Subject: Servo motor for our packing robots

Hello,

We build belt-driven packing robots and need an AC servo motor for their swing axes. These swing in a horizontal plane, so nothing drops when the power goes. The rating is 400 W at 6000 rpm, 0.64 N m continuous and 2.87 N m peak. An absolute encoder of 17 bits must be built in, and must also keep count of whole turns while the machine is off. The axis must creep smoothly. We would take 20,000 motors a year.

The mount is fixed: a 60 mm square flange, a 50 h7 pilot 3 mm high, and four M5 socket screws on a 70 mm circle, tightened from the motor's side. The shaft is plain, 14 h6, and ends 30 mm from the mounting face. The belt pulls 245 N across it, 25 mm from the face. Alternatively it sees 98 N along its axis, never both together. The bearings should last 20,000 hours at full speed under either load.

Behind the face there is room 70 mm square and 150 mm long. The leads may leave on one side, where rigid parts may stand up to 50 mm from the axis. The motor rides on the arm, so please stay under 1.7 kg. We need at least 200 mm of both leads. The power wires end bare, the encoder lead in our nine-pole plug.

Our amplifier is of the 200 V three-phase class and gives 2.9 A continuous and 12.9 A peak. It also supplies the encoder with 5 V and a battery line. The robots get sprayed, so we ask for IP55, except where the shaft enters our dry belt housing and at the lead ends. Air reaches 40 °C. There is no fan, but the motor sits on a thick aluminium plate.

We can pay 115 euro. You build small motors, and we know that you have one line on one shift for this, so a motor has to leave it every five minutes.

Regards,
Purchasing, robot division

The designer's answer:

**What the belt asks of the shaft**

The arm cannot drop, so there is no brake, and the fixed mount settles the front end. I start with the belt. I put the front bearing's centre 7.5 mm behind the face and the rear one's at 91.5 mm, a span of 84 mm. The pull acts 32.5 mm ahead of the front bearing, which then carries 245 × 116.5 / 84 = 340 N. The rear one carries 95 N.

The 14 mm shaft has to pass through the front bearing, so its bore is 15 mm. The slim 6002 would last (5600 / 340)³ million turns, about 12,000 h at 6000 rpm, which misses the 20,000 h. The 6202, 35 mm outside, gives about 31,000 h. It is the located bearing, held between a shoulder and a steel front plate. The rear one, a 6000, floats against a wave spring of 45 N, so the shaft can grow with heat. Thrust adds to the spring: 143 N times a factor of about 1.9 is 270 N, less than the belt's 340 N.

The shaft is C45, turned and ground. Its worst bending is in the grinding relief at the front bearing's shoulder, 14.6 mm thick: about 7.5 N m there makes 25 MPa. Tripled for the notch, there or in the circlip's groove, that is 75 MPa, against the 250 MPa or so that C45 bears in rotating bending.

**A body with its corners cut away**

The M5 screws are tightened from behind, so the body's corners must be hollow. An 8.5 mm screw head then clears the notch by about 0.6 mm. The notch roots come within 29.7 mm of the axis, and that limits the core.

The usual answer is an aluminium tube round the core. With a 2.5 mm cast wall, the core would shrink to about 54 mm. The winding would still need impregnating, and the leads a clamp and a seal. Instead I mould a thermoset shell straight round the wound stator and onto the front bracket. The core can be 56 mm with 1.7 mm of resin at the thinnest place. One shot is housing, insulation, lead clamp and heat path to the flange, which also serves the price.

The shell is bakelite. Its shrinkage round a steel core can crack it, and it resists tracking poorly. I accept that only if thermal cycling and insulation tests pass. A low-shrink polyester compound is the way out.

Resin should not carry the mechanical loads alone. Four M3 rods run from the front bracket through notches in the core into sleeve nuts, and the rear bracket screws into those nuts. Both brackets are A380 die castings, since milling them from solid would not suit 20,000 a year at this price. The air gap is only 0.4 mm, so the bores must line up. Five bosses on the front bracket centre the core and are bored true to the pilot. After moulding, the shell's rear face is turned and its 48 mm seat bored from that same pilot.

**A winding that a machine can lay**

Five minutes a motor rules out hand winding. A one-piece core would need a needle through slot mouths 1.8 mm wide, and a free lane for it in every slot. I stamp the ring as a chain of twelve teeth, sheared apart up to a 0.4 mm hinge at the rim. The stack opens flat, the winder lays neat layers, and the chain is rolled shut and welded. Each tooth takes 21 turns of 0.75 mm wire: 9.3 mm² of copper in 16.4 mm² of lined room, or 57%.

Eight poles give 400 Hz at full speed, so I use 0.35 mm sheet, 150 to a core of 52.5 mm. I estimate 0.25 N m/A before losses. That gives 0.72 N m at 2.9 A and 3.2 N m at 12.9 A, so there is something left for iron, friction and saturation. The generated voltage is 0.25 × 628 / 3 = 52 V a phase, or 91 V between lines. Twice the turns would need half the current but make 181 V, with hardly any of the 200 V left to drive current at speed.

Moulded PBT caps carry the coil heads, and polyester film lines the slots. A ring-shaped board joins the coils, soldered onto pins that cut through the wire's enamel.

The rotor has two rows of eight magnets, bonded to a turned steel core and banded with glass fibre. Twelve teeth and eight poles cog 24 times a turn, every 15°, so I offset the rows by half of that, 7.5°. The core is pressed onto two lands of the shaft. At the loosest fit, 0.005 mm tight, the pressure is about 23 MPa and the grip about 10 N m with a friction of 0.07, against a peak of 2.87 N m. Pressing flattens the surfaces by a few thousandths, though, which can use up that 0.005 mm. Before release the lands need a tighter fit or a retaining compound. Brass rings at both ends take balancing putty. With H7 bores they are at least 0.014 mm tight, of which the 60 K of warming that I allow the rotor takes 0.011 mm. That leaves too little after flattening, so they need the same remedy.

**Reading 131,072 positions**

A magnet and one chip on the axis would be cheaper, but would have to divide a single wave per turn into 131,072. An optical disc with 1024 lines needs only 128 steps to a line. The disc is 30 mm across, on an aluminium hub at the shaft's end. The lamp shines through it onto a detector with a fixed grating. A chosen shim sets the gap at 0.25 mm, where the beam's 1.5° blur the 0.074 mm line pitch by 0.013 mm. The disc is centred while the shaft turns in its own bearings. The read head can then shift 0.3 mm and turn 3° before it is locked. A ring magnet and sensors on the main board are to count whole turns from the battery line; the board's chips are not drawn.

**Leads and water**

Sockets on the body would cost money and height, so both leads are fixed. The three phase wires are crimped in terminals on the ring board. The earth wire ends on a stud in the front bracket. All four joints lie in solid resin, and the wires rise through a moulded outlet with a grommet.

The encoder cable leaves through a grommet in an outlet bonded to the cover, and a tie inside takes the pull. The cover, in PBT, presses an NBR gasket by 20%. Its screw columns land on bosses of the rear bracket, so the squeeze does not depend on the fitter. Bonded seals lie under the screw heads.

**Putting it together and taking it apart**

The wound core gets its board and phase wires, is clamped in the front bracket, earthed and moulded in. The rotor, 34.2 mm across its bands, goes in from the rear. The front bearing, circlip and front plate follow from the front, then the rear bracket and the encoder. Four screws open the encoder, and a loop in its wires lets the cover be laid aside. The bearings can be replaced, but the disc must then be set again. A burnt winding scraps the stator together with its front bracket.

**Where it stands against the brief**

- Power, torque and speed: to be tested. The estimate is 12% over the need before iron loss, friction and saturation, which must still be worked out.
- Encoder: 17 bits by layout; accuracy to be tested. The turn count is not shown until the main board's chips are designed.
- Creeping smoothly: to be tested.
- Flange, pilot and screw access: met. The shaft ends at 30 mm, but its 14 mm end is only 26 mm long, since the 15 mm bearing seat stands 4 mm out of the face. This is open until the buyer says whether the pulley clears it.
- Bearing life: met by calculation for fatigue, 31,000 h under the belt and longer under thrust. The grease's life at running temperature must still be worked out. Both loads together would leave about 13,000 h, so the "never both" must hold.
- Room: met. The motor is 134 of 150 mm long, 62 of 70 mm wide at the gasket, and 42 of 50 mm from axis to outlet top.
- Mass: met by calculation, 1.5 kg against 1.7 kg.
- Leads: met, about 270 mm of power lead with bare ends and about 300 mm of encoder lead with the nine-pole plug, against 200 mm.
- IP55: to be tested. The shaft passes the front plate with a 0.3 mm gap and no lip, so the belt housing really must stay dry.
- 40 °C without a fan: to be tested. Copper loss is 3 × 2.9² × 0.43 = 11 W when cold; iron loss comes on top.
- Price: not costed. The moulded shell, cast brackets and fixed leads serve it.
- Five minutes a motor: to be tested. The chain core serves it; the resin's cure and the encoder's setting are the stations to watch.

design.py (build123d, millimetres) builds the pieces and their assembly, and ends with product, the parts list, where each made piece names the folder of its shop programs. Its other words: bodies: what moves as one, the first standing still; joins: how the copies of a body hold; joints: a tree, each at 0 in the pose drawn; flexible: thin and springy; cables: drawn only; order: each copy with the way it comes from, and how far; show: about six seconds of the product at work; stands: false if it is held, hung or bolted down; mounted: what a wall, door or bench holds; in_place: wound, tied or threaded where it sits; carries: the load of its use; yearly: how many are made in a year; spec: the ratings, loads, sizes and flows of such a product; drives: what moves each axis; tools: tool points with their payload; tolerances: datums, sizes and fits that matter, by piece. Part 1 of 3:

FILE: design.py
"""AC servo motor, 400 W at 6000 rpm, 60 mm flange, with a 17-bit absolute encoder.

Motor coordinates: z runs along the shaft from the mounting face toward the encoder, and y points to the leads.
"""
from functools import cache
from math import asin, atan2, cos, degrees, radians, sin, sqrt, tan

from build123d import *


# ---- Mounting face: 60 mm servo flange
FLANGE, FLANGE_T, FLANGE_R = 60, 7, 2.5
PILOT_D, PILOT_H = 50, 3
MOUNT_PCD, MOUNT_D = 70, 5.8  # for M5
SHAFT_D, SHAFT_OUT, SHOULDER_OUT = 14, 30, 4
PILOT_FIT, SHAFT_FIT = PILOT_D - 0.012, SHAFT_D - 0.005  # middle of h7 and of h6

# ---- Section of the body: a square, notched at its corners for the mounting screws
HALF = 29.9
NOTCH_X, NOTCH_Y, NOTCH_SLOPE, NOTCH_R = 19, 16.8, 26, 4
EDGE_R = 0.8
RIM = 2  # wall of the cover, and width of the sealing face

# ---- Screws and holes
M3, M3_CORE, M3_CLEAR, M3_PITCH = 3, 2.5, 3.4, 0.5
M3_NUT = (5.5, 2.4)  # across flats, high
M25, M25_CORE, M25_PITCH = 2.5, 2.05, 0.45
ST22, ST22_PILOT, ST22_CLEAR = 2.2, 1.75, 2.5
POINT = 118
LEAD_IN, EDGE_BREAK = 0.4, 0.3
GRIP = 0.04  # interference in brass and plastics
STOCK = 0.5  # on the machined faces of the die castings
CORE_DRAFT, MOULD_DRAFT = 3, 0.6
CAST_R = 0.6  # in the inside corners of the die castings

# ---- Bearings (bore, outside, width, inner ring's outside) and their places
FRONT_BEARING = (15, 35, 11, 21.4)  # 6202, located; 245 N on the shaft put 340 N on it: 31,000 h at 6000 rpm
REAR_BEARING = (10, 26, 8, 15.1)  # 6000, floating
FRONT_BEARING_Z, REAR_BEARING_Z = 2, 87.5
K5, H7 = 0.006, 0.015  # over size, within the shaft's and the housing's tolerance
CLIP_GROOVE_D, CLIP_GROOVE_W, CLIP_T = 14.3, 1.1, 1  # DIN 471, 15 x 1
SPRING_GAP, SPRING_T, SPRING_SQUEEZE = 1.5, 0.3, 0.3

# ---- Front bracket and plate
BRACKET_L, BRACKET_DRAFT = 19, 1.1
PLATE_D, PLATE_FRONT, PLATE_BACK, PLATE_BORE = 44, -2.5, FRONT_BEARING_Z, 15.6
PLATE_GAP, PLATE_PILOT_D = 0.25, PLATE_D + 0.1  # behind the gap at its mouth the recess centres the plate
RECESS_Z = PLATE_BACK + 0.2  # the plate bears on the bearing's outer ring alone, whatever that ring's width
PLATE_PCD, PLATE_SCREW_AT, PLATE_SEAT_D, PLATE_SEAT_Z = 41, 30, 6.4, 0.5
PLATE_RECESS_D, PLATE_RECESS_Z = 30, 0.4
FRONT_HUB_D, FRONT_HUB_END, FRONT_SHOULDER_D = 40, 14.5, 31  # the shoulder's bore takes the nose of the moulding mandrel
FRONT_WEB_END, FRONT_POCKET_D, FRONT_BORE_D, FRONT_BORE_Z, FRONT_RIB = 4.5, 50, 52.7, 13.5, 2.5
EAR_CORE_R, EAR_CORE_ANGLES, EAR_CORE_D = 29, (28, 208, 332), 4.4
PLATE_TAP, PLATE_DRILL = 7.5, 8.5

# ---- Stator: a chain of 12 teeth, 21 turns of 0.75 wire on each (0.25 N m/A, 0.43 ohm a phase, 11 W at 2.9 A)
TEETH = 12
CORE_D, BORE_D = 56, 35
SHEET_T, SHEETS = 0.35, 150  # a sheet more or less brings the stack within 0.2 of its length
CORE_Z, CORE_L = 21, SHEETS * SHEET_T
CORE_END = CORE_Z + CORE_L
CORE_PILOT_D, CORE_PILOT_H, CORE_BOSS_D = CORE_D + 0.04, 2, 7  # five bosses of the front bracket seat and centre the core
TOOTH_W, SHOE_Y, YOKE_Y, SLOT_GAP, SLOT_R = 4.5, 18.8, 24.55, 1.8, 0.2
HINGE_WEB, HINGE_HOLE, JOINT_W, SEAM = 0.4, 0.7, 0.02, 6  # the yoke is sheared between the teeth, up to a hinge at its rim; one joint has no hinge, but the groove of a weld
WELD_GROOVE_D, WELD_GROOVE_AT, SEAM_GROOVE_D, TIE_NOTCH_D = 1, 7, 2 * (HINGE_WEB + HINGE_HOLE), M3 + 0.1
LINER_T, LINER_PLAY, LINER_OUT, LINER_GAP = 0.2, 0.02, 1.5, 0.1  # one length of film round each side of a coil, standing out at both ends of the core
CAP_T, CAP_R, CHEEK_T, INNER_CHEEK_H, OUTER_CHEEK_H = 2, 0.5, 0.85, 5, 6
WIRE_D, COIL_HEADS = 0.75, (2.6, 3.4)  # three layers at the shoe, four at the yoke
PIN_X, PIN_Y, PIN_BODY, PIN_FOOT, PIN_TAIL, PIN_HOLE = 4.55, 25.85, (2.2, 1), 1.5, 0.6, 1.1  # insulation-displacement terminals for the coils' ends
POCKET_BLOCK, WIRE_SLOT, WIRE_Z = (3.6, 2.6), 1, 3.2
RING_Z, RING_T, RING_ID, RING_OD, RING_NOTCH_D = CORE_END + OUTER_CHEEK_H, 1, 38, 54.8, 5.8
TERMINAL_Y, TERMINAL_D, TERMINAL_HOLE, BARREL_L, CONDUCTOR_D = 20.5, 1.2, 1.4, 5, 1.2
TIE_ANGLES, TIE_L, TIE_DEPTH, TIE_TAP, TIE_DRILL = (60, 120, 240, 300), 72, 6.5, 7.5, 9
TIE_Z = FRONT_BORE_Z - TIE_DEPTH
SLEEVE_AF, SLEEVE_THREAD = 4.5, 7.5
EARTH_ANGLE, EARTH_STUD_L, EARTH_SPACER_L, EARTH_BEND_R, EARTH_BEND_Y = 150, 82, 11, 7, 26
LUG_T, LUG_L, LUG_BARREL_D, LOCK_WASHER_D, LOCK_WASHER_T = 0.8, 11, 3.2, 6, 0.4
EARTH_Z = CORE_END + EARTH_SPACER_L

# ---- Shell and power outlet
SHELL_END, SHELL_STOCK = 91.5, 0.5  # the rear face and the sleeve nuts in it are faced together after moulding
SLEEVE_L = SHELL_END - CORE_END
SHELL_CROWN = 0.17  # draft of the top and bottom faces
ROOM_Z, ROOM_D, ROOM_STOCK, ROOM_SEAT = 89, 48, 0.3, 2.3  # the seat of the rear bracket is bored after moulding
LEAD_D, LEAD_PITCH, LEAD_Z = 2.2, 3.7, EARTH_Z + LUG_BARREL_D / 2
BLOCK_W, BLOCK_L, BLOCK_TOP, BLOCK_Z, BLOCK_WALL = 19.2, 11, 42, 84.8, 1.2
NECK_W, NECK_L, NECK_TOP = 17.2, 9.8, 31.7
BLOCK_SEAT_Y, FOOT_W, FOOT_T = 27.7, 20, 1  # the foot lies in the resin
BLOCK_NICKS, BLOCK_NICK_W, BLOCK_NICK_PITCH = ((0.8, 4.6), (1.6, 1.2)), 2.4, 6.3  # depth and height of their two steps
LEAD_GROMMET_L, LEAD_GROMMET_W, LEAD_GROMMET_Y, LEAD_GRIP = 4.5, 6.4, -0.6, 0.4

# ---- Rotor: 8 poles in two skewed rows
POLES, SKEW = 8, 7.5
ROTOR_SEAT_D, ROTOR_CORE_D, ROTOR_LAND, ROTOR_WAIST_D = 16, 29.4, 8, 15.7
PRESS = 0.03  # on its two lands the core goes on with 10 kN, up to the collar, and holds 60 N m
MAGNET_ROOM = 0.5  # behind the two rows, so that the second balance ring stops on its shoulder
MAGNET_H, MAGNET_EDGE, MAGNET_SPAN, MAGNET_L = 2.3, 0.8, 41, (CORE_L - MAGNET_ROOM) / 2
BAND_T = 0.1
BALANCE_D, BALANCE_BORE, BALANCE_T, BALANCE_PCD, BALANCE_HOLE = 32, 21, 5, 26.5, 2.5
ROTOR_Z, ROTOR_L = CORE_Z - BALANCE_T, CORE_L + 2 * BALANCE_T
COLLAR_D, REAR_SHOULDER_D, STUB_D, SHAFT_END = 20, 13, 8, 104.5
CENTRE_D, CENTRE_DEPTH, CENTRE_CONE_D = 2.5, 3, 3.4
SHAFT_TAP, SHAFT_DRILL, RELIEF = 7.5, 9, 0.4

# ---- Rear bracket
REAR_T, SPIGOT_H, SPIGOT_WALL = 3, 2, 2
REAR_HUB_D, REAR_HUB_Z, REAR_HUB_END, REAR_PILOT_D, REAR_HOLE_D = 31.5, 86.5, 99, 30, 11
SPIGOT_D, REAR_PILOT_FIT = ROOM_D - 0.01, REAR_PILOT_D - 0.06
SPRING_SEAT_Z = REAR_BEARING_Z + REAR_BEARING[2] + SPRING_GAP
COVER_SCREW_X, COVER_SCREW_Y, COVER_BOSS_D, COVER_BOSS_END, COVER_TAP, COVER_DRILL = 24.3, 13, 6, 107.5, 7.5, 9
BASE_SCREW_X, BASE_BOSS_D, BASE_TAP, BASE_DRILL = 24.4, 5.6, 4.8, 5.6

# ---- Encoder
ENCODER_D = 43
BASE_Z, BASE_T, BASE_HOLE_D, BASE_SKIRT, BASE_EAR_W, BASE_EAR_X = REAR_HUB_END, 2, 14, 2, 9, 27.3
BASE_FLOAT, BASE_TRIM = 0.3, 3  # the whole read head shifts and turns so far, to be set on its signals
BASE_END = BASE_Z + BASE_T
POST_R, POST_ANGLES, POST_D, POST_DOWN = 18.4, (90, 210, 330), 5, 3.6
DOWEL_R, DOWEL_ANGLES, DOWEL_D, DOWEL_HOLE, DOWEL_POST_D, DOWEL_UP = 19, (30, 235), 1.8, 1.9, 3.4, 5.5  # they enter the main board before its lamp and socket meet anything
DUST_WALL, DUST_H = 1.4, 11.5
TRACK_Y = -12
DETECTOR_W, DETECTOR_Y0, DETECTOR_Y1, DETECTOR_T = 15, -18.6, -8.4, 1
PEG_X, PEG_Y, PEG_D, PEG_HOLE = 5.8, -10.3, 1.4, 1.5
SENSOR, GRATING = (7, 5, 1), (2, 3.2, 0.15)
DISC_GAP, SHIM_T = 0.25, 0.5  # from grating to pattern, set by the shim; the lamp's 1.5 degrees blur the 0.074 pitch by 0.013
DISC_D, DISC_T, DISC_Z = 30, 1, BASE_END + DETECTOR_T + SENSOR[2] + DISC_GAP
HUB_Z, HUB_D, HUB_FLANGE_D, HUB_FLANGE_T, HUB_WEB, HUB_SEAT_D = 100, 12, 15, 1.25, 2, 6
HUB_FLOOR_Z = SHAFT_END + SHIM_T
TURN_MAGNET_Z, TURN_MAGNET_T, TURN_MAGNET_ID = 108.5, 2, 8
HUB_BORE_D, HUB_NECK_D, HUB_SPIGOT_D = STUB_D + 0.01, HUB_D - 0.3, TURN_MAGNET_ID - 0.05  # the neck leaves room to centre the disc on the running shaft
HEADER_Y, HEADER_PINS, HEADER_PITCH, HEADER_HOLE = -17.1, 6, 1.27, 0.65
HEADER_PIN, STACK_H, STACK_REACH, STACK_HOLE = 0.4, 4.4, 3, 0.7  # the header's socket under the main board
DETECTOR_NETS = ("+5V", "GND", "SCK", "MOSI", "MISO", "NCS")
LAMP_Z, LAMP_SEAT_Z, LAMP_PITCH, LAMP_HOLE = 105.7, 110.2, 2.54, 0.7
LAMP_CAN_D, LAMP_CAN_L, LAMP_RIM_D, LAMP_RIM_T, LENS_D, LENS_H = 4.7, 4, 5.4, 0.3, 4, 0.8  # TO-46
MAIN_Z, MAIN_T = BASE_END + DUST_H, 1.6
SOCKET_Y, SOCKET_PINS, SOCKET_PITCH, SOCKET_HOLE, SOCKET_H = 10.5, 6, 2, 0.75, 6  # JST PH

# ---- Gasket, cover and encoder outlet
COVER_Z, COVER_END, COVER_STEP, COVER_DRAFT = 95, 134, 2.4, 0.6
CROWN_X, CROWN_Y = 18.3, 8.3
SEAL_D, SEAL_T = 7.5, 1  # under the heads of the cover's screws
GASKET_PROUD, GASKET_BOW, GASKET_SQUEEZE = 0.6, 0.5, 0.45  # squeezed that much at each face: 20%
OUTLET_Z, OUTLET_W, OUTLET_L, OUTLET_TOP, OUTLET_FLARE, OUTLET_WALL = 125.3, 24, 15, 38.6, 1.1, 1.6
OUTLET_GROOVE_W = 6  # between the two pads on its rear face
OUTLET_SEAT_Y, TONGUE_H = HALF - 0.7, 0.8
CABLE_D, CABLE_HOLE = 7, 7.4
GROMMET_D, GROMMET_L, GROMMET_GRIP = 11.5, 5, 0.5  # squeezed 18% across, and its room under 80% full
SLEEVING_D = 6.6
CORE_WIRE_D, LOOP_R, LOOP_Y, LOOP_Z, JACKET_END = 1, 7, -8, 126.5, HALF - RIM - 5

# ---- Encoder plug: 3 x 3 poles at 4.14, in a two-piece clamp
PLUG_W, CLAMP_H, CLAMP_NECK_H, CLAMP_NECK, CLAMP_RAMP, CLAMP_L = 17, 8.5, 5.8, 8.5, 14, 21
PLUG_BODY, PLUG_BODY_END, PLUG_L, POLE_PITCH, POLE_W = 14, 32, 42, 4.14, 3.6
CLAMP_SCREW_U, CLAMP_SCREW_V, CLAMP_SEAT = 4.4, 5.7, 4.2
CLAMP_MOUTH_D, CLAMP_TAB_U, CLAMP_TAB, CLAMP_NOTCH = 9.6, 12, (9, 1.5, 1.4), (2, 10)
CLAMP_RIB_D, CLAMP_RIB_W, CLAMP_RIBS_U = CABLE_D - 0.8, 1.2, (3, 6)  # two ribs bite into the jacket
PLUG_START, PLUG_GROOVE_U, PLUG_GROOVE_W, PLUG_GROOVE_H = 15, 16.6, 1.6, 0.8  # a lip of the clamp lies in this groove

AXIS_H = HALF + GASKET_PROUD


def polar(r, angle):
    return (r * cos(radians(angle)), r * sin(radians(angle)))


def row(count, pitch):
    return [(k - (count - 1) / 2) * pitch for k in range(count)]


TOOTH_ANGLES = [k * 360 / TEETH for k in range(TEETH)]  # turned from +y
JOINT_ANGLES = [90 + a + 180 / TEETH for a in TOOTH_ANGLES]
HINGE_R = CORE_D / 2 - HINGE_WEB - HINGE_HOLE / 2
HINGES = [polar(HINGE_R, a) for k, a in enumerate(JOINT_ANGLES) if k != SEAM]
SEAM_GROOVE = polar(CORE_D / 2, JOINT_ANGLES[SEAM])
TIES = [polar(CORE_D / 2, a) for a in TIE_ANGLES]
EARTH = polar(CORE_D / 2, EARTH_ANGLE)
RODS = [*TIES, EARTH]
WELD_GROOVES = [polar(CORE_D / 2, a + WELD_GROOVE_AT) for a in TOOTH_ANGLES]
PINS = [(PIN_X, PIN_Y), (-PIN_X, PIN_Y)]
PLATE_SCREW_ANGLES = [PLATE_SCREW_AT + 120 * k for k in range(3)]
PLATE_SCREWS = [polar(PLATE_PCD / 2, a) for a in PLATE_SCREW_ANGLES]
MOUNTS = [polar(MOUNT_PCD / 2, 45 + 90 * k) for k in range(4)]
COVER_SCREWS = [(i * COVER_SCREW_X, j * COVER_SCREW_Y) for i, j in ((1, 1), (-1, 1), (-1, -1), (1, -1))]
BASE_SCREWS = [(BASE_SCREW_X, 0), (-BASE_SCREW_X, 0)]
POSTS = [polar(POST_R, a) for a in POST_ANGLES]
PEGS = [(PEG_X, PEG_Y), (-PEG_X, PEG_Y)]
DOWELS = [polar(DOWEL_R, a) for a in DOWEL_ANGLES]
LEAD_X = row(4, LEAD_PITCH)  # earth, U, W, V
TERMINALS = [(x, TERMINAL_Y) for x in LEAD_X[1:]]
HEADER = [(x, HEADER_Y) for x in row(HEADER_PINS, HEADER_PITCH)]
SOCKET = [(x, SOCKET_Y) for x in row(SOCKET_PINS, SOCKET_PITCH)]
LAMP_LEADS = [(x, TRACK_Y) for x in row(2, LAMP_PITCH)]
UP = (Align.CENTER, Align.CENTER, Align.MIN)
DOWN = (Align.CENTER, Align.CENTER, Align.MAX)


# ---- Sketches and tools that several pieces share

def level(z):
    return Plane.XY.offset(z)


def on_top(y, z=0):
    """A plane that looks toward the leads, at height y and z along the shaft."""
    return Plane((0, y, z), x_dir=(1, 0, 0), z_dir=(0, 1, 0))


def notch_floor(x, grow=0):
    """Height of the notch's sloping floor at x."""
    return NOTCH_Y + (HALF - x) * tan(radians(NOTCH_SLOPE)) + grow / cos(radians(NOTCH_SLOPE))


def body_section(grow=0, bow=0, crown=0, edge=EDGE_R):
    """The notched square, grown all round; bow swells its sides, and crown its top and bottom."""
    h, wall = HALF + grow, NOTCH_X + grow
    root = (wall, notch_floor(wall, grow))
    side = [(wall, h), root, (h, notch_floor(h, grow))]
    right = ([(0, h + crown)] if crown else []) + side + ([(h + bow, 0)] if bow else []) + [(x, -y) for x, y in reversed(side)]
    with BuildSketch() as s:
        Polygon(*reversed(right + [(-x, -y) for x, y in right]), align=None)
        fillet([v for v in s.vertices() if abs(abs(v.Y) - root[1]) < 0.001], NOTCH_R - grow)
        fillet([v for v in s.vertices() if min(abs(abs(v.Y) - y) for y in (h, side[2][1])) < 0.001], edge)
    return s.sketch


def turned(*points, rounded=()):
    """A solid of revolution about z, from its (radius, z) profile; the corners listed in rounded get a casting's radius."""
    with BuildPart() as p:
        with BuildSketch(Plane.XZ) as s:
            with BuildLine():
                Polyline(*points, close=True)
            make_face()
            if rounded:
                fillet([s.vertices().sort_by_distance(points[k])[0] for k in rounded], CAST_R)
        revolve(axis=Axis.Z)
    return p.part


def tapped_hole(d, core, tap, drill):
    """A blind tapped hole that runs from z = 0 toward -z."""
    return turned((0, 0), (d / 2, 0), (d / 2, -tap), (core / 2, -tap), (core / 2, -drill), (0, -drill - core / 2 / tan(radians(POINT / 2))))


def slope(length, angle):
    return length * tan(radians(angle))


# ---- Front bracket and plate

CORE_BOSS_END = CORE_Z + CORE_PILOT_H


@cache
def front_pocket():
    """The cored room round the bearing's hub, which widens for the coil heads; three ribbed bosses take the plate's screws."""
    bore, wall, hub, step = FRONT_BORE_D / 2, FRONT_POCKET_D / 2, FRONT_HUB_D / 2, FRONT_BORE_Z
    with BuildPart() as p:
        add(turned((0, CORE_BOSS_END), (bore + slope(CORE_BOSS_END - step, CORE_DRAFT), CORE_BOSS_END), (bore, step), (wall, step), (wall - slope(step - FRONT_WEB_END, CORE_DRAFT), FRONT_WEB_END),
                   (hub + slope(FRONT_HUB_END - FRONT_WEB_END, CORE_DRAFT), FRONT_WEB_END), (hub, FRONT_HUB_END), (0, FRONT_HUB_END), rounded=(2, 4, 5)))
        with BuildSketch(level(FRONT_WEB_END)):
            with PolarLocations(PLATE_PCD / 2, 3, PLATE_SCREW_AT):
                Circle(PLATE_SEAT_D / 2)
                Rectangle(2 * (bore - PLATE_PCD / 2), FRONT_RIB)
        extrude(amount=step - FRONT_WEB_END - 1, taper=CORE_DRAFT, mode=Mode.SUBTRACT)
        for angle in EAR_CORE_ANGLES:  # three pins core the corners out, and key the resin; their mouths open into the room
            with BuildSketch(level(BRACKET_L)):
                with PolarLocations(EAR_CORE_R, 1, angle):
                    Circle(EAR_CORE_D / 2)
            extrude(amount=FRONT_WEB_END - BRACKET_L, taper=CORE_DRAFT)
            with BuildSketch(level(BRACKET_L)):
                with PolarLocations(bore, 1, angle):
                    Rectangle(2 * (EAR_CORE_R - bore), EAR_CORE_D - 1)
            extrude(amount=step - BRACKET_L - 0.5, taper=CORE_DRAFT)
    return p.part


@cache
def front_casting():
    """The front bracket as it leaves the die, parted at the mounting face."""
    front, back = -STOCK, BRACKET_L
    with BuildPart() as notch:
        with BuildSketch(level(back + 1)) as s:
            inset = -slope(back + 1, BRACKET_DRAFT)
            wall, far = NOTCH_X + inset, FLANGE
            Polygon((wall, notch_floor(wall, inset)), (far, notch_floor(far, inset)), (far, far), (wall, far), align=None)
            fillet([v for v in s.vertices() if v.X < HALF and v.Y < HALF], NOTCH_R - inset)
        extrude(amount=FLANGE_T - back - 1, taper=BRACKET_DRAFT)
        fillet(notch.faces().sort_by(Axis.Z)[0].edges(), EDGE_R)
        mirror(about=Plane.XZ)
        mirror(about=Plane.YZ)
    with BuildPart() as p:
        with BuildSketch(level(front)):
            RectangleRounded(FLANGE, FLANGE, FLANGE_R)
        extrude(amount=back - front, taper=BRACKET_DRAFT)
        add(notch.part, mode=Mode.SUBTRACT)
        with Locations(*[(x, y, back) for x, y in RODS]):
            Cone(CORE_BOSS_D / 2 + slope(CORE_BOSS_END - back, CORE_DRAFT), CORE_BOSS_D / 2, CORE_BOSS_END - back, align=UP)
        add(front_pocket(), mode=Mode.SUBTRACT)
        pilot = PILOT_D / 2 + STOCK
        add(turned((0, -PILOT_H - STOCK), (pilot - 0.1, -PILOT_H - STOCK), (pilot + 0.1, front), (pilot + 1, front), (0, STOCK), rounded=(2,)))
        recess, seat = PLATE_PILOT_D / 2 - STOCK, FRONT_BEARING[1] / 2 - STOCK
        shoulder, bore = FRONT_BEARING_Z + FRONT_BEARING[2] - STOCK, FRONT_SHOULDER_D / 2 - STOCK
        draft = slope((shoulder - RECESS_Z + STOCK) / 2, CORE_DRAFT)
        add(turned((0, -PILOT_H - STOCK), (recess + 0.2, -PILOT_H - STOCK), (recess - 0.2, RECESS_Z - STOCK), (seat + draft, RECESS_Z - STOCK),
                   (seat - draft, shoulder), (bore + 0.1, shoulder), (bore - 0.1, FRONT_HUB_END), (0, FRONT_HUB_END), rounded=(2, 4)), mode=Mode.SUBTRACT)
        with Locations(*[(x, y, front) for x, y in MOUNTS]):
            Cone(MOUNT_D / 2 - 0.7, MOUNT_D / 2 - 0.25, FLANGE_T - front, align=UP, mode=Mode.SUBTRACT)
    return p.part


def bearing_bore():
    """Plate recess, bearing seat and shoulder as (radius, z), from the front."""
    mouth, recess, seat, c = PLATE_D / 2 + PLATE_GAP, PLATE_PILOT_D / 2, (FRONT_BEARING[1] + H7) / 2, LEAD_IN
    shoulder = FRONT_BEARING_Z + FRONT_BEARING[2]
    return [(mouth, -PILOT_H), (mouth, -c), (recess, 0), (recess, RECESS_Z), (seat + c, RECESS_Z), (seat, RECESS_Z + c), (seat, shoulder),
            (FRONT_SHOULDER_D / 2, shoulder), (FRONT_SHOULDER_D / 2, FRONT_HUB_END + 1)]


def core_bore():
    """The core's pilot and seat as (radius, z), from the rear."""
    pilot, c = CORE_PILOT_D / 2, LEAD_IN
    return [(pilot + c, CORE_BOSS_END), (pilot, CORE_BOSS_END - c), (pilot, CORE_Z), (FRONT_BORE_D / 2, CORE_Z)]


def make_front_bracket():
    c, far = LEAD_IN, FLANGE
    with BuildPart() as p:
        add(front_casting())
        # mounting face, pilot, plate recess and bearing seat, in one chucking
        add(turned((0, -PILOT_H - 1), (far, -PILOT_H - 1), (far, 0), (PILOT_FIT / 2, 0), (PILOT_FIT / 2, c - PILOT_H), (PILOT_FIT / 2 - c, -PILOT_H), *bearing_bore(),
                   (0, FRONT_HUB_END + 1)), mode=Mode.SUBTRACT)
        add(turned(*core_bore(), (FRONT_BORE_D / 2, CORE_BOSS_END)), mode=Mode.SUBTRACT)
        with Locations(*MOUNTS):
            Cylinder(MOUNT_D / 2, FLANGE_T + 1, align=UP, mode=Mode.SUBTRACT)
        face = p.faces().filter_by(Plane.XY).filter_by_position(Axis.Z, -0.01, 0.01)[0]
        chamfer([e for e in face.edges() if (e @ 0).length > PILOT_D / 2 + 1], EDGE_BREAK)
        with Locations(*[(x, y, -PILOT_H) for x, y in PLATE_SCREWS]):
            Cylinder(PLATE_SEAT_D / 2, PILOT_H + RECESS_Z, align=UP, mode=Mode.SUBTRACT)
        with Locations(*[Location((x, y, RECESS_Z), (180, 0, 0)) for x, y in PLATE_SCREWS]):
            add(tapped_hole(M3, M3_CORE, PLATE_TAP, PLATE_DRILL), mode=Mode.SUBTRACT)
        with Locations(*[(x, y, FRONT_BORE_Z) for x, y in RODS]):
            Cylinder(M3_CLEAR / 2, CORE_BOSS_END - FRONT_BORE_Z, align=UP, mode=Mode.SUBTRACT)
            add(tapped_hole(M3, M3_CORE, TIE_TAP, TIE_DRILL), mode=Mode.SUBTRACT)
    return p.part


def make_front_plate():
    rim, c = PLATE_D / 2, EDGE_BREAK
    with BuildPart() as p:
        add(turned((PLATE_BORE / 2, PLATE_FRONT + c / 2), (PLATE_BORE / 2 + c / 2, PLATE_FRONT), (rim - c, PLATE_FRONT), (rim, PLATE_FRONT + c), (rim, PLATE_BACK - c),
                   (rim - c, PLATE_BACK), (PLATE_RECESS_D / 2, PLATE_BACK), (PLATE_RECESS_D / 2, PLATE_RECESS_Z), (PLATE_BORE / 2, PLATE_RECESS_Z)))
        with Locations(*[(x, y, PLATE_SEAT_Z) for x, y in PLATE_SCREWS]):
            Cylinder(PLATE_SEAT_D / 2, PILOT_H + 1, align=DOWN, mode=Mode.SUBTRACT)
        with BuildSketch(level(PLATE_FRONT)):  # the screws' slots open to the rim
            with PolarLocations(PLATE_PCD / 2 + 2, 3, PLATE_SCREW_AT):
                SlotCenterToCenter(4, M3_CLEAR)
        extrude(amount=PLATE_BACK - PLATE_FRONT, mode=Mode.SUBTRACT)
    return p.part


# ---- Rotor

def shaft_steps():
    """Diameter, from and to of each step of the shaft."""
    bearing_end, seat = FRONT_BEARING_Z + FRONT_BEARING[2], ROTOR_Z
    return [(SHAFT_FIT, -SHAFT_OUT, -SHOULDER_OUT), (FRONT_BEARING[0] + K5, -SHOULDER_OUT, bearing_end), (COLLAR_D, bearing_end, seat),
            (ROTOR_SEAT_D + PRESS, seat, seat + ROTOR_L), (REAR_SHOULDER_D, seat + ROTOR_L, REAR_BEARING_Z),
            (REAR_BEARING[0] + K5, REAR_BEARING_Z, REAR_BEARING_Z + REAR_BEARING[2] + 0.5), (STUB_D - 0.01, REAR_BEARING_Z + REAR_BEARING[2] + 0.5, SHAFT_END)]


def shaft_profile():
    """The steps as (radius, z), each with a lead-in at the end that its mate passes."""
    points, c = [], EDGE_BREAK
    for d, z0, z1 in shaft_steps():
        points += [(d / 2 - c, z0), (d / 2, z0 + c)] if z0 < ROTOR_Z else [(d / 2, z0)]
        points += [(d / 2, z1 - c), (d / 2 - c, z1)] if z1 >= ROTOR_Z else [(d / 2, z1)]
    return points


# Diameter and front wall: the circlip's groove, then the grinding reliefs at the three loaded shoulders
SHAFT_GROOVES = [(CLIP_GROOVE_D, FRONT_BEARING_Z - CLIP_GROOVE_W), (FRONT_BEARING[0] - RELIEF, FRONT_BEARING_Z + FRONT_BEARING[2] - CLIP_GROOVE_W),
                 (ROTOR_SEAT_D - RELIEF, ROTOR_Z), (REAR_BEARING[0] - RELIEF, REAR_BEARING_Z)]


def shaft_waist():
    """The relief between the core's two lands as (radius, z), from the rear; its ramps lead the core on."""
    land, waist, front, rear_end = (ROTOR_SEAT_D + PRESS) / 2, ROTOR_WAIST_D / 2, ROTOR_Z + CLIP_GROOVE_W + ROTOR_LAND, ROTOR_Z + ROTOR_L - ROTOR_LAND
    return [(land, rear_end), (waist, rear_end - 1), (waist, front + 1), (land, front)]


def make_shaft():
    cone = (CENTRE_CONE_D - CENTRE_D) / 2 / tan(radians(30))
    with BuildPart() as p:
        add(turned((0, -SHAFT_OUT), *shaft_profile(), (0, SHAFT_END)))
        add(turned(*shaft_waist()), mode=Mode.SUBTRACT)
        for d, z in SHAFT_GROOVES:
            with Locations((0, 0, z)):
                add(washer(d, COLLAR_D + 2, CLIP_GROOVE_W), mode=Mode.SUBTRACT)
        with Locations((0, 0, -SHAFT_OUT)):
            add(turned((0, 0), (CENTRE_CONE_D / 2, 0), (CENTRE_D / 2, cone), (CENTRE_D / 2, CENTRE_DEPTH), (0, CENTRE_DEPTH + CENTRE_D / 2 / tan(radians(POINT / 2)))), mode=Mode.SUBTRACT)
        with Locations((0, 0, SHAFT_END)):
            add(tapped_hole(M3, M3_CORE, SHAFT_TAP, SHAFT_DRILL), mode=Mode.SUBTRACT)
    return p.part


def bush(bore, outside, length, c):
    """A turned ring with its four edges chamfered."""
    with BuildPart() as p:
        with BuildSketch():
            Circle(outside / 2)
            Circle(bore / 2, mode=Mode.SUBTRACT)
        extrude(amount=length)
        chamfer(p.edges().filter_by(GeomType.CIRCLE), c)
    return p.part


def rotor_core_end():
    """The spigot that takes a balance ring as (radius, z), from the end face."""
    spigot, r, c = (BALANCE_BORE + GRIP) / 2, ROTOR_CORE_D / 2, EDGE_BREAK
    return [(spigot - c, 0), (spigot, c), (spigot, BALANCE_T), (r - c, BALANCE_T), (r, BALANCE_T + c)]


def make_rotor_core():  # a jig spaces the magnets, in place of ribs
    end = [(ROTOR_SEAT_D / 2, LEAD_IN), (ROTOR_SEAT_D / 2 + LEAD_IN, 0), *rotor_core_end()]
    with BuildPart() as p:
        add(turned(*end, *[(r, ROTOR_L - z) for r, z in reversed(end)]))
    return p.part


def make_balance_ring():
    with BuildPart() as p:
        add(bush(BALANCE_BORE, BALANCE_D, BALANCE_T, EDGE_BREAK))
        with PolarLocations(BALANCE_PCD / 2, POLES):  # they take the balancing putty
            Cylinder(BALANCE_HOLE / 2, BALANCE_T, align=UP, mode=Mode.SUBTRACT)
    return p.part


def magnet_crown_radius():
    x, y = polar(ROTOR_CORE_D / 2 + MAGNET_EDGE, 90 - MAGNET_SPAN / 2)
    rise = ROTOR_CORE_D / 2 + MAGNET_H - y
    return (x * x + rise * rise) / (2 * rise)


def make_magnet():
    r, a = ROTOR_CORE_D / 2, MAGNET_SPAN / 2
    with BuildPart() as p:
        with BuildSketch():
            with BuildLine():
                under = ThreePointArc(polar(r, 90 - a), (0, r), polar(r, 90 + a))
                over = ThreePointArc(polar(r + MAGNET_EDGE, 90 - a), (0, r + MAGNET_H), polar(r + MAGNET_EDGE, 90 + a))
                Line(under @ 0, over @ 0)
                Line(under @ 1, over @ 1)
            make_face()
        extrude(amount=MAGNET_L)
    return p.part


def make_magnet_band():
    crown = magnet_crown_radius()
    with BuildSketch() as centres:
        RegularPolygon(ROTOR_CORE_D / 2 + MAGNET_H - crown, POLES)
    with BuildPart() as p:
        with BuildSketch():
            offset(centres.sketch, crown + BAND_T)
            offset(centres.sketch, crown, mode=Mode.SUBTRACT)
        extrude(amount=MAGNET_L)
    return p.part


# ---- Stator

def slot_edge(y, gap=SLOT_GAP):
    """Half the width of a tooth's sector at height y, less that gap to its neighbour."""
    half = radians(180 / TEETH)
    return y * tan(half) - gap / 2 / cos(half)


def slot_points():
    """The slot between the tooth on +y and its neighbour toward +x; its mouth reaches into the bore."""
    mouth, half = BORE_D / 2 - 1.5, 180 / TEETH
    side = [(slot_edge(mouth), mouth), (slot_edge(SHOE_Y), SHOE_Y), (TOOTH_W / 2, SHOE_Y), (TOOTH_W / 2, YOKE_Y)]
    other = [polar(sqrt(x * x + y * y), 180 - 2 * half - degrees(atan2(y, x))) for x, y in reversed(side)]
    return side + [(slope(YOKE_Y, half), YOKE_Y)] + other


def joint_line(k):
    """The shear cut behind the slot after tooth k: from inside the slot into the hinge's hole or the seam's groove."""
    return [polar(r, JOINT_ANGLES[k]) for r in (YOKE_Y, HINGE_R - HINGE_HOLE / 2 + 0.05)]


def make_lamination():
    """Twelve teeth on hinges, stamped in the round. The stack is opened at its seam and laid flat to be wound, then rolled shut and welded."""
    with BuildSketch() as slot:
        Polygon(*reversed(slot_points()), align=None)
        fillet(slot.vertices(), SLOT_R)
    with BuildPart() as p:
        with BuildSketch():
            Circle(CORE_D / 2)
            Circle(BORE_D / 2, mode=Mode.SUBTRACT)
            with PolarLocations(0, TEETH):
                add(slot.sketch, mode=Mode.SUBTRACT)
            for places, d in ((RODS, TIE_NOTCH_D), (WELD_GROOVES, WELD_GROOVE_D), (HINGES, HINGE_HOLE), ([SEAM_GROOVE], SEAM_GROOVE_D)):
                with Locations(*places):
                    Circle(d / 2, mode=Mode.SUBTRACT)
            for k, angle in enumerate(JOINT_ANGLES):
                start, end = map(Vector, joint_line(k))
                with Locations(start):
                    Rectangle((end - start).length, JOINT_W, rotation=angle, align=(Align.MIN, Align.CENTER), mode=Mode.SUBTRACT)
        extrude(amount=SHEET_T)
    return p.part


def tooth_wedge(y0, y1, gap):
    return [(-slot_edge(y0, gap), y0), (slot_edge(y0, gap), y0), (slot_edge(y1, gap), y1), (-slot_edge(y1, gap), y1)]


def across_tooth(y):
    """A plane square to the tooth at height y; its sketches have the motor's x and z."""
    return Plane((0, y, 0), x_dir=(1, 0, 0), z_dir=(0, -1, 0))


def half_slot(inset):
    """One side of a coil, that far inside the outside of its liner."""
    x, y0, y1, gap = TOOTH_W / 2 + LINER_PLAY + inset, SHOE_Y + LINER_PLAY + inset, YOKE_Y - LINER_PLAY - inset, LINER_GAP + 2 * inset
    return [(x, y0), (slot_edge(y0, gap), y0), (slot_edge(y1, gap), y1), (x, y1)]


def make_slot_liner():
    """About the middle of the core. It lines shoe, tooth and yoke; after winding its two flaps are folded over the coil, and part it from the next phase."""
    with BuildPart() as p:
        with BuildSketch() as s:
            Polygon(*half_slot(0), align=None)
            fillet(s.vertices(), LINER_T)
            Polygon(*half_slot(LINER_T), align=None, mode=Mode.SUBTRACT)  # the flaps' overlap is drawn as one layer
        extrude(amount=CORE_L / 2 + LINER_OUT, both=True)
    return p.part


def make_insulator():
    """The cap on a tooth's end, which lies at z = 0. Its saddle and cheeks fit round the ends of the two liners."""
    with BuildPart() as p:
        with BuildSketch():
            Polygon(*tooth_wedge(BORE_D / 2 - 1, SHOE_Y, SLOT_GAP), align=None)
            Circle(BORE_D / 2 + 0.15, mode=Mode.SUBTRACT)
        extrude(amount=INNER_CHEEK_H, taper=MOULD_DRAFT)
        with BuildSketch():
            Polygon(*tooth_wedge(YOKE_Y, YOKE_Y + CHEEK_T, SLOT_GAP / 2), align=None)
        extrude(amount=OUTER_CHEEK_H, taper=MOULD_DRAFT)
        with BuildSketch(across_tooth(YOKE_Y + CHEEK_T / 2)) as s:
            Rectangle(TOOTH_W, CAP_T, align=(Align.CENTER, Align.MIN))
            fillet(s.vertices().group_by(Axis.Y)[-1], CAP_R)
        extrude(amount=YOKE_Y - SHOE_Y + CHEEK_T)
    return p.part


def make_pin_insulator():
    """The rear cap: the winder lays each end of the wire across a pocket, and a coil pin is pressed in over it. The connection board lies on the pockets."""
    with BuildPart() as p:
        add(make_insulator())
        with BuildSketch():
            with Locations(*PINS):
                Rectangle(*POCKET_BLOCK)
        extrude(amount=OUTER_CHEEK_H, taper=MOULD_DRAFT)
        with BuildSketch(level(PIN_FOOT)):
            with Locations(*PINS):
                Rectangle(*PIN_BODY)
        extrude(amount=OUTER_CHEEK_H, mode=Mode.SUBTRACT)
        with Locations(*[(x, y, WIRE_Z - WIRE_D / 2) for x, y in PINS]):
            Box(WIRE_SLOT, POCKET_BLOCK[1] + 0.2, OUTER_CHEEK_H, align=UP, mode=Mode.SUBTRACT)
    return p.part


def make_coil():
    """About the middle of the core. Layers of 6, 6, 6 and 3 turns fill 57% of the liner with copper; both ends lie in the pockets of the rear cap."""
    # the turns are drawn as one solid
    inside, (root, inner, outer, _) = CORE_L + 2 * CAP_T, half_slot(LINER_T)
    with BuildPart() as p:
        for (x, y), head in zip((inner, outer), COIL_HEADS):
            with BuildSketch(across_tooth(y)):
                RectangleRounded(2 * x, inside + 2 * head, head)
        loft(ruled=True)
        with BuildSketch(across_tooth(outer[1])):
            RectangleRounded(2 * root[0], inside, CAP_R)
        extrude(amount=outer[1] - inner[1], mode=Mode.SUBTRACT)
        with BuildSketch(on_top(outer[1], CORE_L / 2 + WIRE_Z)):
            with Locations(*[(x, 0) for x, _ in PINS]):
                Circle(WIRE_D / 2)
        extrude(amount=PIN_Y + PIN_BODY[1] - outer[1])
    return p.part


def make_coil_pin():
    """z = 0 lies on the floor of its pocket; its fork cuts through the enamel, and its tail is soldered in the connection board."""
    wide, thick = PIN_BODY
    high, wire = OUTER_CHEEK_H - PIN_FOOT, WIRE_Z - PIN_FOOT
    with BuildPart() as p:
        Box(wide + GRIP, thick, high, align=UP)
        with BuildSketch(Plane.XZ):
            SlotCenterToCenter(2 * wire, WIRE_D - PRESS, rotation=90)
        extrude(amount=thick, both=True, mode=Mode.SUBTRACT)
        with Locations((0, 0, high)):
            Box(PIN_TAIL, PIN_TAIL, RING_T + 1, align=UP)
        chamfer(p.faces().sort_by(Axis.Z)[-1].edges(), PIN_TAIL / 3)
    return p.part


def tails(tooth):
    """Start and end of the coil on that tooth."""
    return [polar(sqrt(x * x + y * y), TOOTH_ANGLES[tooth] + degrees(atan2(y, x))) for x, y in PINS]


def make_connection_board():
    with BuildPart() as p:
        with BuildSketch():
            Circle(RING_OD / 2)
            Circle(RING_ID / 2, mode=Mode.SUBTRACT)
            with Locations(*RODS):  # the notches clock the board
                Circle(RING_NOTCH_D / 2, mode=Mode.SUBTRACT)
            with Locations(*[end for tooth in range(TEETH) for end in tails(tooth)]):
                Circle(PIN_HOLE / 2, mode=Mode.SUBTRACT)
            with Locations(*TERMINALS):
                Circle(TERMINAL_HOLE / 2, mode=Mode.SUBTRACT)
        extrude(amount=RING_T)
    return p.part


BARREL_START = -TERMINAL_D / 2 - 0.2


def make_terminal():
    """Crimped on a lead, which runs off along y; its leg is soldered through the connection board."""
    with BuildPart() as p:
        Cylinder(TERMINAL_D / 2, LEAD_Z - RING_Z, align=UP)
        with BuildSketch(on_top(BARREL_START, LEAD_Z - RING_Z)):
            Circle(LEAD_D / 2)
        extrude(amount=BARREL_L)
        with BuildSketch(on_top(BARREL_START + BARREL_L, LEAD_Z - RING_Z)):
            Circle(CONDUCTOR_D / 2)
        extrude(amount=TERMINAL_D - BARREL_L, mode=Mode.SUBTRACT)
    return p.part


def earth_way():
    """The earth lead runs straight from its stud, and bends up into the outlet: its heading, and the start and end of the bend."""
    centre = Vector(LEAD_X[0] - EARTH_BEND_R, EARTH_BEND_Y)
    reach = centre - Vector(EARTH)
    heading = degrees(atan2(reach.Y, reach.X) - asin(EARTH_BEND_R / reach.length))
    return heading, *[(centre.X + x, centre.Y + y) for x, y in (polar(EARTH_BEND_R, a) for a in (heading - 90, 0))]


LUG_ANGLE, EARTH_BEND_START, EARTH_BEND_END = earth_way()
EARTH_LUG = Pos(*EARTH, EARTH_Z) * Rot(0, 0, LUG_ANGLE)


def on_rod(angle):
    """On the end of the core; a flat of the nut faces the coil."""
    return Pos(*polar(CORE_D / 2, angle), CORE_END) * Rot(0, 0, angle + 30)


def hexagon(across_flats, length):
    with BuildPart() as p:
        with BuildSketch():
            RegularPolygon(across_flats / 2, 6, major_radius=False)
        extrude(amount=length)
    return p.part


@cache
def leads_room():
    """The four leads, with their terminals and the earth stud's lug and nut, as they lie in the resin."""
    barrel_end = tuple(a + b for a, b in zip(EARTH, polar(LUG_L - 1, LUG_ANGLE)))
    with BuildPart() as p:
        with BuildLine(level(LEAD_Z)) as path:
            Line(barrel_end, EARTH_BEND_START)
            RadiusArc(EARTH_BEND_START, EARTH_BEND_END, -EARTH_BEND_R)
            Line(EARTH_BEND_END, (LEAD_X[0], BLOCK_TOP))
        with BuildSketch(Plane(path.line @ 0, z_dir=path.line % 0)):
            Circle(LEAD_D / 2)
        sweep(path=path.line)
        with BuildSketch(on_top(TERMINAL_Y + BARREL_START, LEAD_Z)):
            with Locations(*[(x, 0) for x, _ in TERMINALS]):
                Circle(LEAD_D / 2)
        extrude(amount=BLOCK_TOP - TERMINAL_Y - BARREL_START)
        with Locations(*[(x, y, RING_Z) for x, y in TERMINALS]):
            Cylinder(TERMINAL_D / 2, LEAD_Z - RING_Z, align=UP)
        with Locations(EARTH_LUG):
            add(lug_body())
            Cylinder(M3 / 2, TIE_Z + EARTH_STUD_L - EARTH_Z, align=UP)
        with Locations(EARTH_LUG * Pos(0, 0, LUG_T)):
            Cylinder(LOCK_WASHER_D / 2, LOCK_WASHER_T, align=UP)
        with Locations(EARTH_LUG * Pos(0, 0, LUG_T + LOCK_WASHER_T)):
            add(hexagon(*M3_NUT))
    return p.part


@cache
def wound_stator():
    """The room that the wound stator takes in the shell, with its board, leads, rods and nuts."""
    # The resin also soaks the turns and the narrow gaps round the caps; these are drawn shut
    def winding(z, high, inner):
        with BuildSketch(level(z)) as s:
            RegularPolygon(YOKE_Y + CHEEK_T, TEETH, major_radius=False, rotation=180 / TEETH)
            Circle(inner, mode=Mode.SUBTRACT)
        return extrude(s.sketch, amount=high, mode=Mode.PRIVATE)

    with BuildPart() as p:
        with BuildSketch(level(CORE_Z)):  # the weld beads fill their grooves
            Circle(CORE_D / 2)
        extrude(amount=CORE_L)
        add(winding(CORE_Z - INNER_CHEEK_H, INNER_CHEEK_H + CORE_L + OUTER_CHEEK_H, BORE_D / 2 - 1))
        add(winding(CORE_Z - OUTER_CHEEK_H, OUTER_CHEEK_H, FRONT_HUB_D / 2 + 1.5))
        with Locations((0, 0, CORE_Z - OUTER_CHEEK_H)):
            add(washer(2 * YOKE_Y, FRONT_BORE_D + 1, OUTER_CHEEK_H))
        with BuildSketch(level(CORE_Z - OUTER_CHEEK_H)):  # the resin seals the slots' mouths
            with PolarLocations(SHOE_Y / 2 + 0.2, TEETH, 180 / TEETH):
                Rectangle(SHOE_Y + 0.4, SLOT_GAP)
        extrude(amount=CORE_L + 2 * OUTER_CHEEK_H, mode=Mode.SUBTRACT)
        with BuildSketch(level(CORE_END)):
            Circle(RING_OD / 2)
            Circle(YOKE_Y, mode=Mode.SUBTRACT)
            with PolarLocations(0, TEETH):
                with Locations(*PINS):
                    Rectangle(POCKET_BLOCK[0], POCKET_BLOCK[1] + 0.3)  # with the stub of the gate
        extrude(amount=OUTER_CHEEK_H)
        with Locations((0, 0, RING_Z)):
            add(washer(RING_ID, RING_OD, RING_T))
        with Locations(*[(x, y, RING_Z + RING_T) for tooth in range(TEETH) for x, y in tails(tooth)]):
            Cylinder(PIN_HOLE / 2, 1, align=UP)
        with Locations(*[(x, y, FRONT_BORE_Z) for x, y in RODS]):
            Cylinder(M3 / 2, CORE_END - FRONT_BORE_Z, align=UP)
        with Locations(*[on_rod(a) for a in TIE_ANGLES]):
            add(hexagon(SLEEVE_AF, SLEEVE_L + SHELL_STOCK))
        with Locations(on_rod(EARTH_ANGLE)):
            add(hexagon(SLEEVE_AF, EARTH_SPACER_L))
        add(leads_room())
        add(mandrel(), mode=Mode.SUBTRACT)
    return p.part


@cache
def shell_blank():
    """All that the resin would fill without the stator and the mandrel."""
    with BuildPart() as p:
        with BuildSketch(level(BRACKET_L)):
            add(body_section(crown=SHELL_CROWN))
        extrude(amount=SHELL_END + SHELL_STOCK - BRACKET_L)
        with Locations(*[(x, y, BRACKET_L) for x, y in RODS]):
            Cone(CORE_BOSS_D / 2 + slope(CORE_BOSS_END - BRACKET_L, CORE_DRAFT), CORE_BOSS_D / 2, CORE_BOSS_END - BRACKET_L, align=UP, mode=Mode.SUBTRACT)
        add(front_pocket())  # the bracket's pockets key it
        with Locations(Location(on_top(BLOCK_SEAT_Y, BLOCK_Z))):
            add(outlet_body(), mode=Mode.SUBTRACT)
            add(outlet_room())
    return p.part


@cache
def mandrel():
    """The bore of the shell and its rear room."""
    r, room, end = BORE_D / 2, ROOM_D / 2 - ROOM_STOCK, SHELL_END + SHELL_STOCK
    return turned((0, FRONT_HUB_END), (r - 0.2, FRONT_HUB_END), (r, CORE_Z), (r, CORE_END), (r + 0.15, ROOM_Z), (room - 0.1, ROOM_Z), (room, end), (0, end))


def make_stator_shell():
    """Holds the winding, the leads and every live joint in solid resin."""
    r, floor, c, far = ROOM_D / 2, SHELL_END - ROOM_SEAT, LEAD_IN, FLANGE
    with BuildPart() as p:
        add(shell_blank())
        add(wound_stator(), mode=Mode.SUBTRACT)
        add(mandrel(), mode=Mode.SUBTRACT)
        add(turned((0, floor), (r, floor), (r, SHELL_END - c), (r + c, SHELL_END), (far, SHELL_END), (far, SHELL_END + 1), (0, SHELL_END + 1)), mode=Mode.SUBTRACT)
    return p.part


# ---- Power outlet: z points away from the shell, and y toward the flange

BLOCK_H, NECK_H = BLOCK_TOP - BLOCK_SEAT_Y, NECK_TOP - BLOCK_SEAT_Y
LEAD_HOLES = [(x, BLOCK_Z - LEAD_Z) for x in LEAD_X]
GROMMET_SEAT, GROMMET_SEAT_Z = (NECK_W - 2 * BLOCK_WALL - 0.2, LEAD_GROMMET_W), BLOCK_H - BLOCK_WALL - LEAD_GROMMET_L


@cache
def outlet_body():
    """Foot, neck and head."""
    with BuildPart() as p:
        with BuildSketch():
            RectangleRounded(FOOT_W, NECK_L, EDGE_R)
        extrude(amount=FOOT_T)
        with BuildSketch(level(FOOT_T)):
            RectangleRounded(NECK_W, NECK_L, EDGE_R)
        extrude(amount=NECK_H - FOOT_T)
        with BuildSketch(level(NECK_H)):
            RectangleRounded(BLOCK_W, BLOCK_L, EDGE_R)
        extrude(amount=BLOCK_H - NECK_H, taper=MOULD_DRAFT)
        fillet(p.faces().sort_by(Axis.Z)[-1].edges(), 0.6)
    return p.part


@cache
def outlet_room():
    """The shell's resin fills it, and pots the leads."""
    with BuildPart() as p:
        with BuildSketch():
            RectangleRounded(NECK_W - 2 * BLOCK_WALL + 0.2, NECK_L - 2 * BLOCK_WALL + 0.4, 0.6)
        extrude(amount=GROMMET_SEAT_Z, taper=MOULD_DRAFT)
    return p.part

def make_power_outlet():
    with BuildPart() as p:
        add(outlet_body())
        add(outlet_room(), mode=Mode.SUBTRACT)
        with BuildSketch(level(GROMMET_SEAT_Z)):
            with Locations((0, LEAD_GROMMET_Y)):
                RectangleRounded(*GROMMET_SEAT, 0.6)
        extrude(amount=LEAD_GROMMET_L, taper=MOULD_DRAFT, mode=Mode.SUBTRACT)
        for deep, high in BLOCK_NICKS:
            with BuildSketch(level(BLOCK_H)):
                with Locations(*[(x, BLOCK_L / 2) for x in row(3, BLOCK_NICK_PITCH)]):
                    Rectangle(BLOCK_NICK_W, 2 * deep)
            extrude(amount=-high, taper=MOULD_DRAFT, mode=Mode.SUBTRACT)
        with Locations(*LEAD_HOLES):
            Cylinder(LEAD_D / 2 + 0.1, BLOCK_H, align=UP, mode=Mode.SUBTRACT)
    return p.part


def make_lead_grommet():
    """Drawn at its free size; the outlet's walls squeeze it onto the leads. It holds back the resin, and later water."""
    wide, long = GROMMET_SEAT
    with BuildPart() as p:
        with BuildSketch():
            with Locations((0, LEAD_GROMMET_Y)):
                RectangleRounded(wide + LEAD_GRIP, long + LEAD_GRIP, 0.6)
        extrude(amount=LEAD_GROMMET_L, taper=MOULD_DRAFT)
        chamfer(p.faces().sort_by(Axis.Z)[-1].edges(), EDGE_BREAK)
        with Locations(*LEAD_HOLES):
            Cylinder((LEAD_D - LEAD_GRIP) / 2, LEAD_GROMMET_L, align=UP, mode=Mode.SUBTRACT)
    return p.part


# ---- Rear bracket: z = 0 bears on the shell

def rear(z):
    return z - SHELL_END


@cache
def rear_casting():
    """The rear bracket as it leaves the die, parted at its front face."""
    hub, seat, spigot = REAR_HUB_D / 2, REAR_BEARING[1] / 2 - STOCK, ROOM_D / 2
    nose, floor, end = rear(REAR_HUB_Z) - STOCK, rear(SPRING_SEAT_Z) - STOCK, rear(REAR_HUB_END) + STOCK
    with BuildPart() as p:
        with BuildSketch(level(-STOCK)):
            add(body_section(-RIM - 0.1, edge=2))
        extrude(amount=REAR_T + STOCK, taper=CORE_DRAFT)
        inner, outer = spigot - SPIGOT_WALL, spigot + STOCK
        add(turned((0, nose), (hub - 0.2, nose), (hub + 0.2, -STOCK), (inner - 0.2, -STOCK), (inner, -SPIGOT_H - STOCK), (outer - 0.1, -SPIGOT_H - STOCK), (outer + 0.1, -STOCK),
                   (outer + 1, -STOCK), (hub + 2, REAR_T), (REAR_PILOT_D / 2 + STOCK + 0.1, REAR_T), (REAR_PILOT_D / 2 + STOCK - 0.1, end), (0, end), rounded=(2, 3, 6, 9)))
        with Locations(*[(x, y, REAR_T) for x, y in COVER_SCREWS]):
            Cone(COVER_BOSS_D / 2 + slope(rear(COVER_BOSS_END) - REAR_T, 1), COVER_BOSS_D / 2, rear(COVER_BOSS_END) - REAR_T, align=UP)
        with Locations(*[(x, y, REAR_T) for x, y in BASE_SCREWS]):
            Cone(BASE_BOSS_D / 2 + 0.25, BASE_BOSS_D / 2, end - REAR_T, align=UP)
        draft = slope((floor - nose) / 2, CORE_DRAFT)
        add(turned((0, nose), (seat + draft, nose), (seat - draft, floor), (REAR_HOLE_D / 2 + 0.3, floor), (REAR_HOLE_D / 2, end), (0, end), rounded=(2,)), mode=Mode.SUBTRACT)
    return p.part


def make_rear_bracket():
    seat, spigot, c, far = (REAR_BEARING[1] + H7) / 2, SPIGOT_D / 2, LEAD_IN, FLANGE
    nose, floor, end, pilot = rear(REAR_HUB_Z), rear(SPRING_SEAT_Z), rear(REAR_HUB_END), REAR_PILOT_FIT / 2
    with BuildPart() as p:
        add(rear_casting())
        # face, spigot and bearing seat, in one chucking
        add(turned((0, nose - 1), (far, nose - 1), (far, 0), (spigot, 0), (spigot, c - SPIGOT_H), (spigot - c, -SPIGOT_H), (REAR_HUB_D / 2 + 0.5, -SPIGOT_H),
                   (REAR_HUB_D / 2 + 0.5, nose), (seat + c, nose), (seat, nose + c), (seat, floor), (0, floor)), mode=Mode.SUBTRACT)
        # pilot and seats of the encoder
        add(turned((0, end), (pilot - c, end), (pilot, end - c), (pilot, end - BASE_SKIRT - 0.5), (pilot + 2, end - BASE_SKIRT - 0.5), (pilot + 2, end + 1), (0, end + 1)), mode=Mode.SUBTRACT)
        with Locations(*[(x, y, end) for x, y in BASE_SCREWS]):
            Cylinder(BASE_BOSS_D, 1, align=UP, mode=Mode.SUBTRACT)
            add(tapped_hole(M25, M25_CORE, BASE_TAP, BASE_DRILL), mode=Mode.SUBTRACT)
        with Locations(*[(x, y, rear(COVER_BOSS_END)) for x, y in COVER_SCREWS]):
            add(tapped_hole(M3, M3_CORE, COVER_TAP, COVER_DRILL), mode=Mode.SUBTRACT)
        with Locations(*TIES):
            Cylinder(M3_CLEAR / 2, REAR_T, align=UP, mode=Mode.SUBTRACT)
    return p.part


# ---- Encoder

def make_encoder_base():
    r = ENCODER_D / 2
    with BuildPart() as p:
        with BuildSketch():
            Circle(r)
            RectangleRounded(2 * BASE_EAR_X, BASE_EAR_W, 2)
            Circle(BASE_HOLE_D / 2, mode=Mode.SUBTRACT)
            for angle in (0, 180):  # wide slots, to set the head on the tracks and to the U phase
                with BuildLine(mode=Mode.PRIVATE) as arc:
                    CenterArc((0, 0), BASE_SCREW_X, angle - BASE_TRIM, 2 * BASE_TRIM)
                SlotArc(arc.line.edge(), M25 + 2 * BASE_FLOAT, mode=Mode.SUBTRACT)
            with Locations(*DOWELS):
                Circle(DOWEL_HOLE / 2, mode=Mode.SUBTRACT)
        extrude(amount=BASE_T)
        with BuildSketch():  # loose pilot on the bracket's hub
            Circle(REAR_PILOT_D / 2 + BASE_FLOAT + 1.4)
            Circle(REAR_PILOT_D / 2 + BASE_FLOAT, mode=Mode.SUBTRACT)
        extrude(amount=-BASE_SKIRT)
        with Locations(*POSTS):
            Cone(POST_D / 2 - 0.1, POST_D / 2, POST_DOWN, align=DOWN)
        with Locations(*[(x, y, BASE_T) for x, y in POSTS]):
            Cylinder(ST22_PILOT / 2, BASE_T + POST_DOWN, align=DOWN, mode=Mode.SUBTRACT)
        with Locations(*[(x, y, BASE_T) for x, y in PEGS]):
            Cylinder(PEG_D / 2, DETECTOR_T, align=UP)
        with Locations((0, HEADER_Y, BASE_T)):  # room for the header's solder joints
            Box(HEADER_PINS * HEADER_PITCH + 1, 1.8, 1, align=DOWN, mode=Mode.SUBTRACT)
    return p.part


def make_dust_ring():
    r, inner = ENCODER_D / 2, ENCODER_D / 2 - DUST_WALL
    shelf, seat, lamp, dowel = LAMP_Z - BASE_END, LAMP_SEAT_Z - BASE_END, LAMP_CAN_D / 2 + 0.03, DOWEL_D / 2
    with BuildPart() as p:
        add(turned((inner + 0.1, 0), (r, 0), (r - 0.12, DUST_H), (inner + 0.1, DUST_H), (inner, shelf)))
        for radius, angles, d in ((POST_R, POST_ANGLES, POST_D - 0.2), (DOWEL_R, DOWEL_ANGLES, DOWEL_POST_D)):
            for angle in angles:
                with BuildSketch(level(shelf)):
                    with PolarLocations(radius, 1, angle):
                        Circle(d / 2)
                        Rectangle(inner - radius + 0.7, d, align=(Align.MIN, Align.CENTER))
                face = p.pending_faces[0]
                extrude(amount=DUST_H - shelf, taper=MOULD_DRAFT)
                extrude(face, amount=-shelf, taper=MOULD_DRAFT)
        with Locations(*DOWELS):  # pointed dowels for the base below and the main board above; they fit one way only
            add(turned((0, 0.2 - BASE_T), (dowel - LEAD_IN, 0.2 - BASE_T), (dowel, 0.2 - BASE_T + LEAD_IN), (dowel, DUST_H + MAIN_T), (dowel - 0.04, DUST_H + DOWEL_UP - 1),
                       (dowel - 0.5, DUST_H + DOWEL_UP), (0, DUST_H + DOWEL_UP)))
        with BuildSketch(level(shelf)):  # the lamp's pocket overhangs the disc
            with Locations((0, TRACK_Y + 4)):
                RectangleRounded(HEADER_PINS * HEADER_PITCH + 5, inner + TRACK_Y + 4.5, 1, align=(Align.CENTER, Align.MAX))
            Circle(inner + 0.5, mode=Mode.INTERSECT)
        extrude(amount=1.5)
        with Locations((0, TRACK_Y, shelf)):
            Cone(lamp + 1.15, lamp + 1.1, seat - shelf, align=UP)
            add(turned((0, 0), (lamp, 0), (lamp + 0.04, seat - shelf - 0.2), (lamp + 0.2, seat - shelf), (0, seat - shelf)), mode=Mode.SUBTRACT)
        with Locations((0, HEADER_Y, shelf)):
            Box(HEADER_PINS * HEADER_PITCH + 0.8, 2.8, 1.5, align=UP, mode=Mode.SUBTRACT)
        with Locations(*POSTS):
            Cylinder(ST22_CLEAR / 2, DUST_H, align=UP, mode=Mode.SUBTRACT)
    return p.part


def make_disc_hub():
    def z(motor_z):
        return motor_z - HUB_Z
    r, c, end = HUB_D / 2, EDGE_BREAK, z(TURN_MAGNET_Z + TURN_MAGNET_T)
    flange, neck = z(DISC_Z - HUB_FLANGE_T), HUB_SPIGOT_D / 2
    with BuildPart() as p:
        add(turned((HUB_BORE_D / 2 + c, 0), (r - c, 0), (r, c), (r, flange), (HUB_FLANGE_D / 2, flange), (HUB_FLANGE_D / 2, z(DISC_Z)), (HUB_NECK_D / 2, z(DISC_Z)),
                   (HUB_NECK_D / 2, z(TURN_MAGNET_Z) - c), (HUB_NECK_D / 2 - c, z(TURN_MAGNET_Z)), (neck, z(TURN_MAGNET_Z)), (neck, end - c), (neck - c, end), (HUB_SEAT_D / 2, end),
                   (HUB_SEAT_D / 2, z(HUB_FLOOR_Z) + HUB_WEB), (M3_CLEAR / 2, z(HUB_FLOOR_Z) + HUB_WEB), (M3_CLEAR / 2, z(HUB_FLOOR_Z)), (HUB_BORE_D / 2, z(HUB_FLOOR_Z)), (HUB_BORE_D / 2, c)))
    return p.part
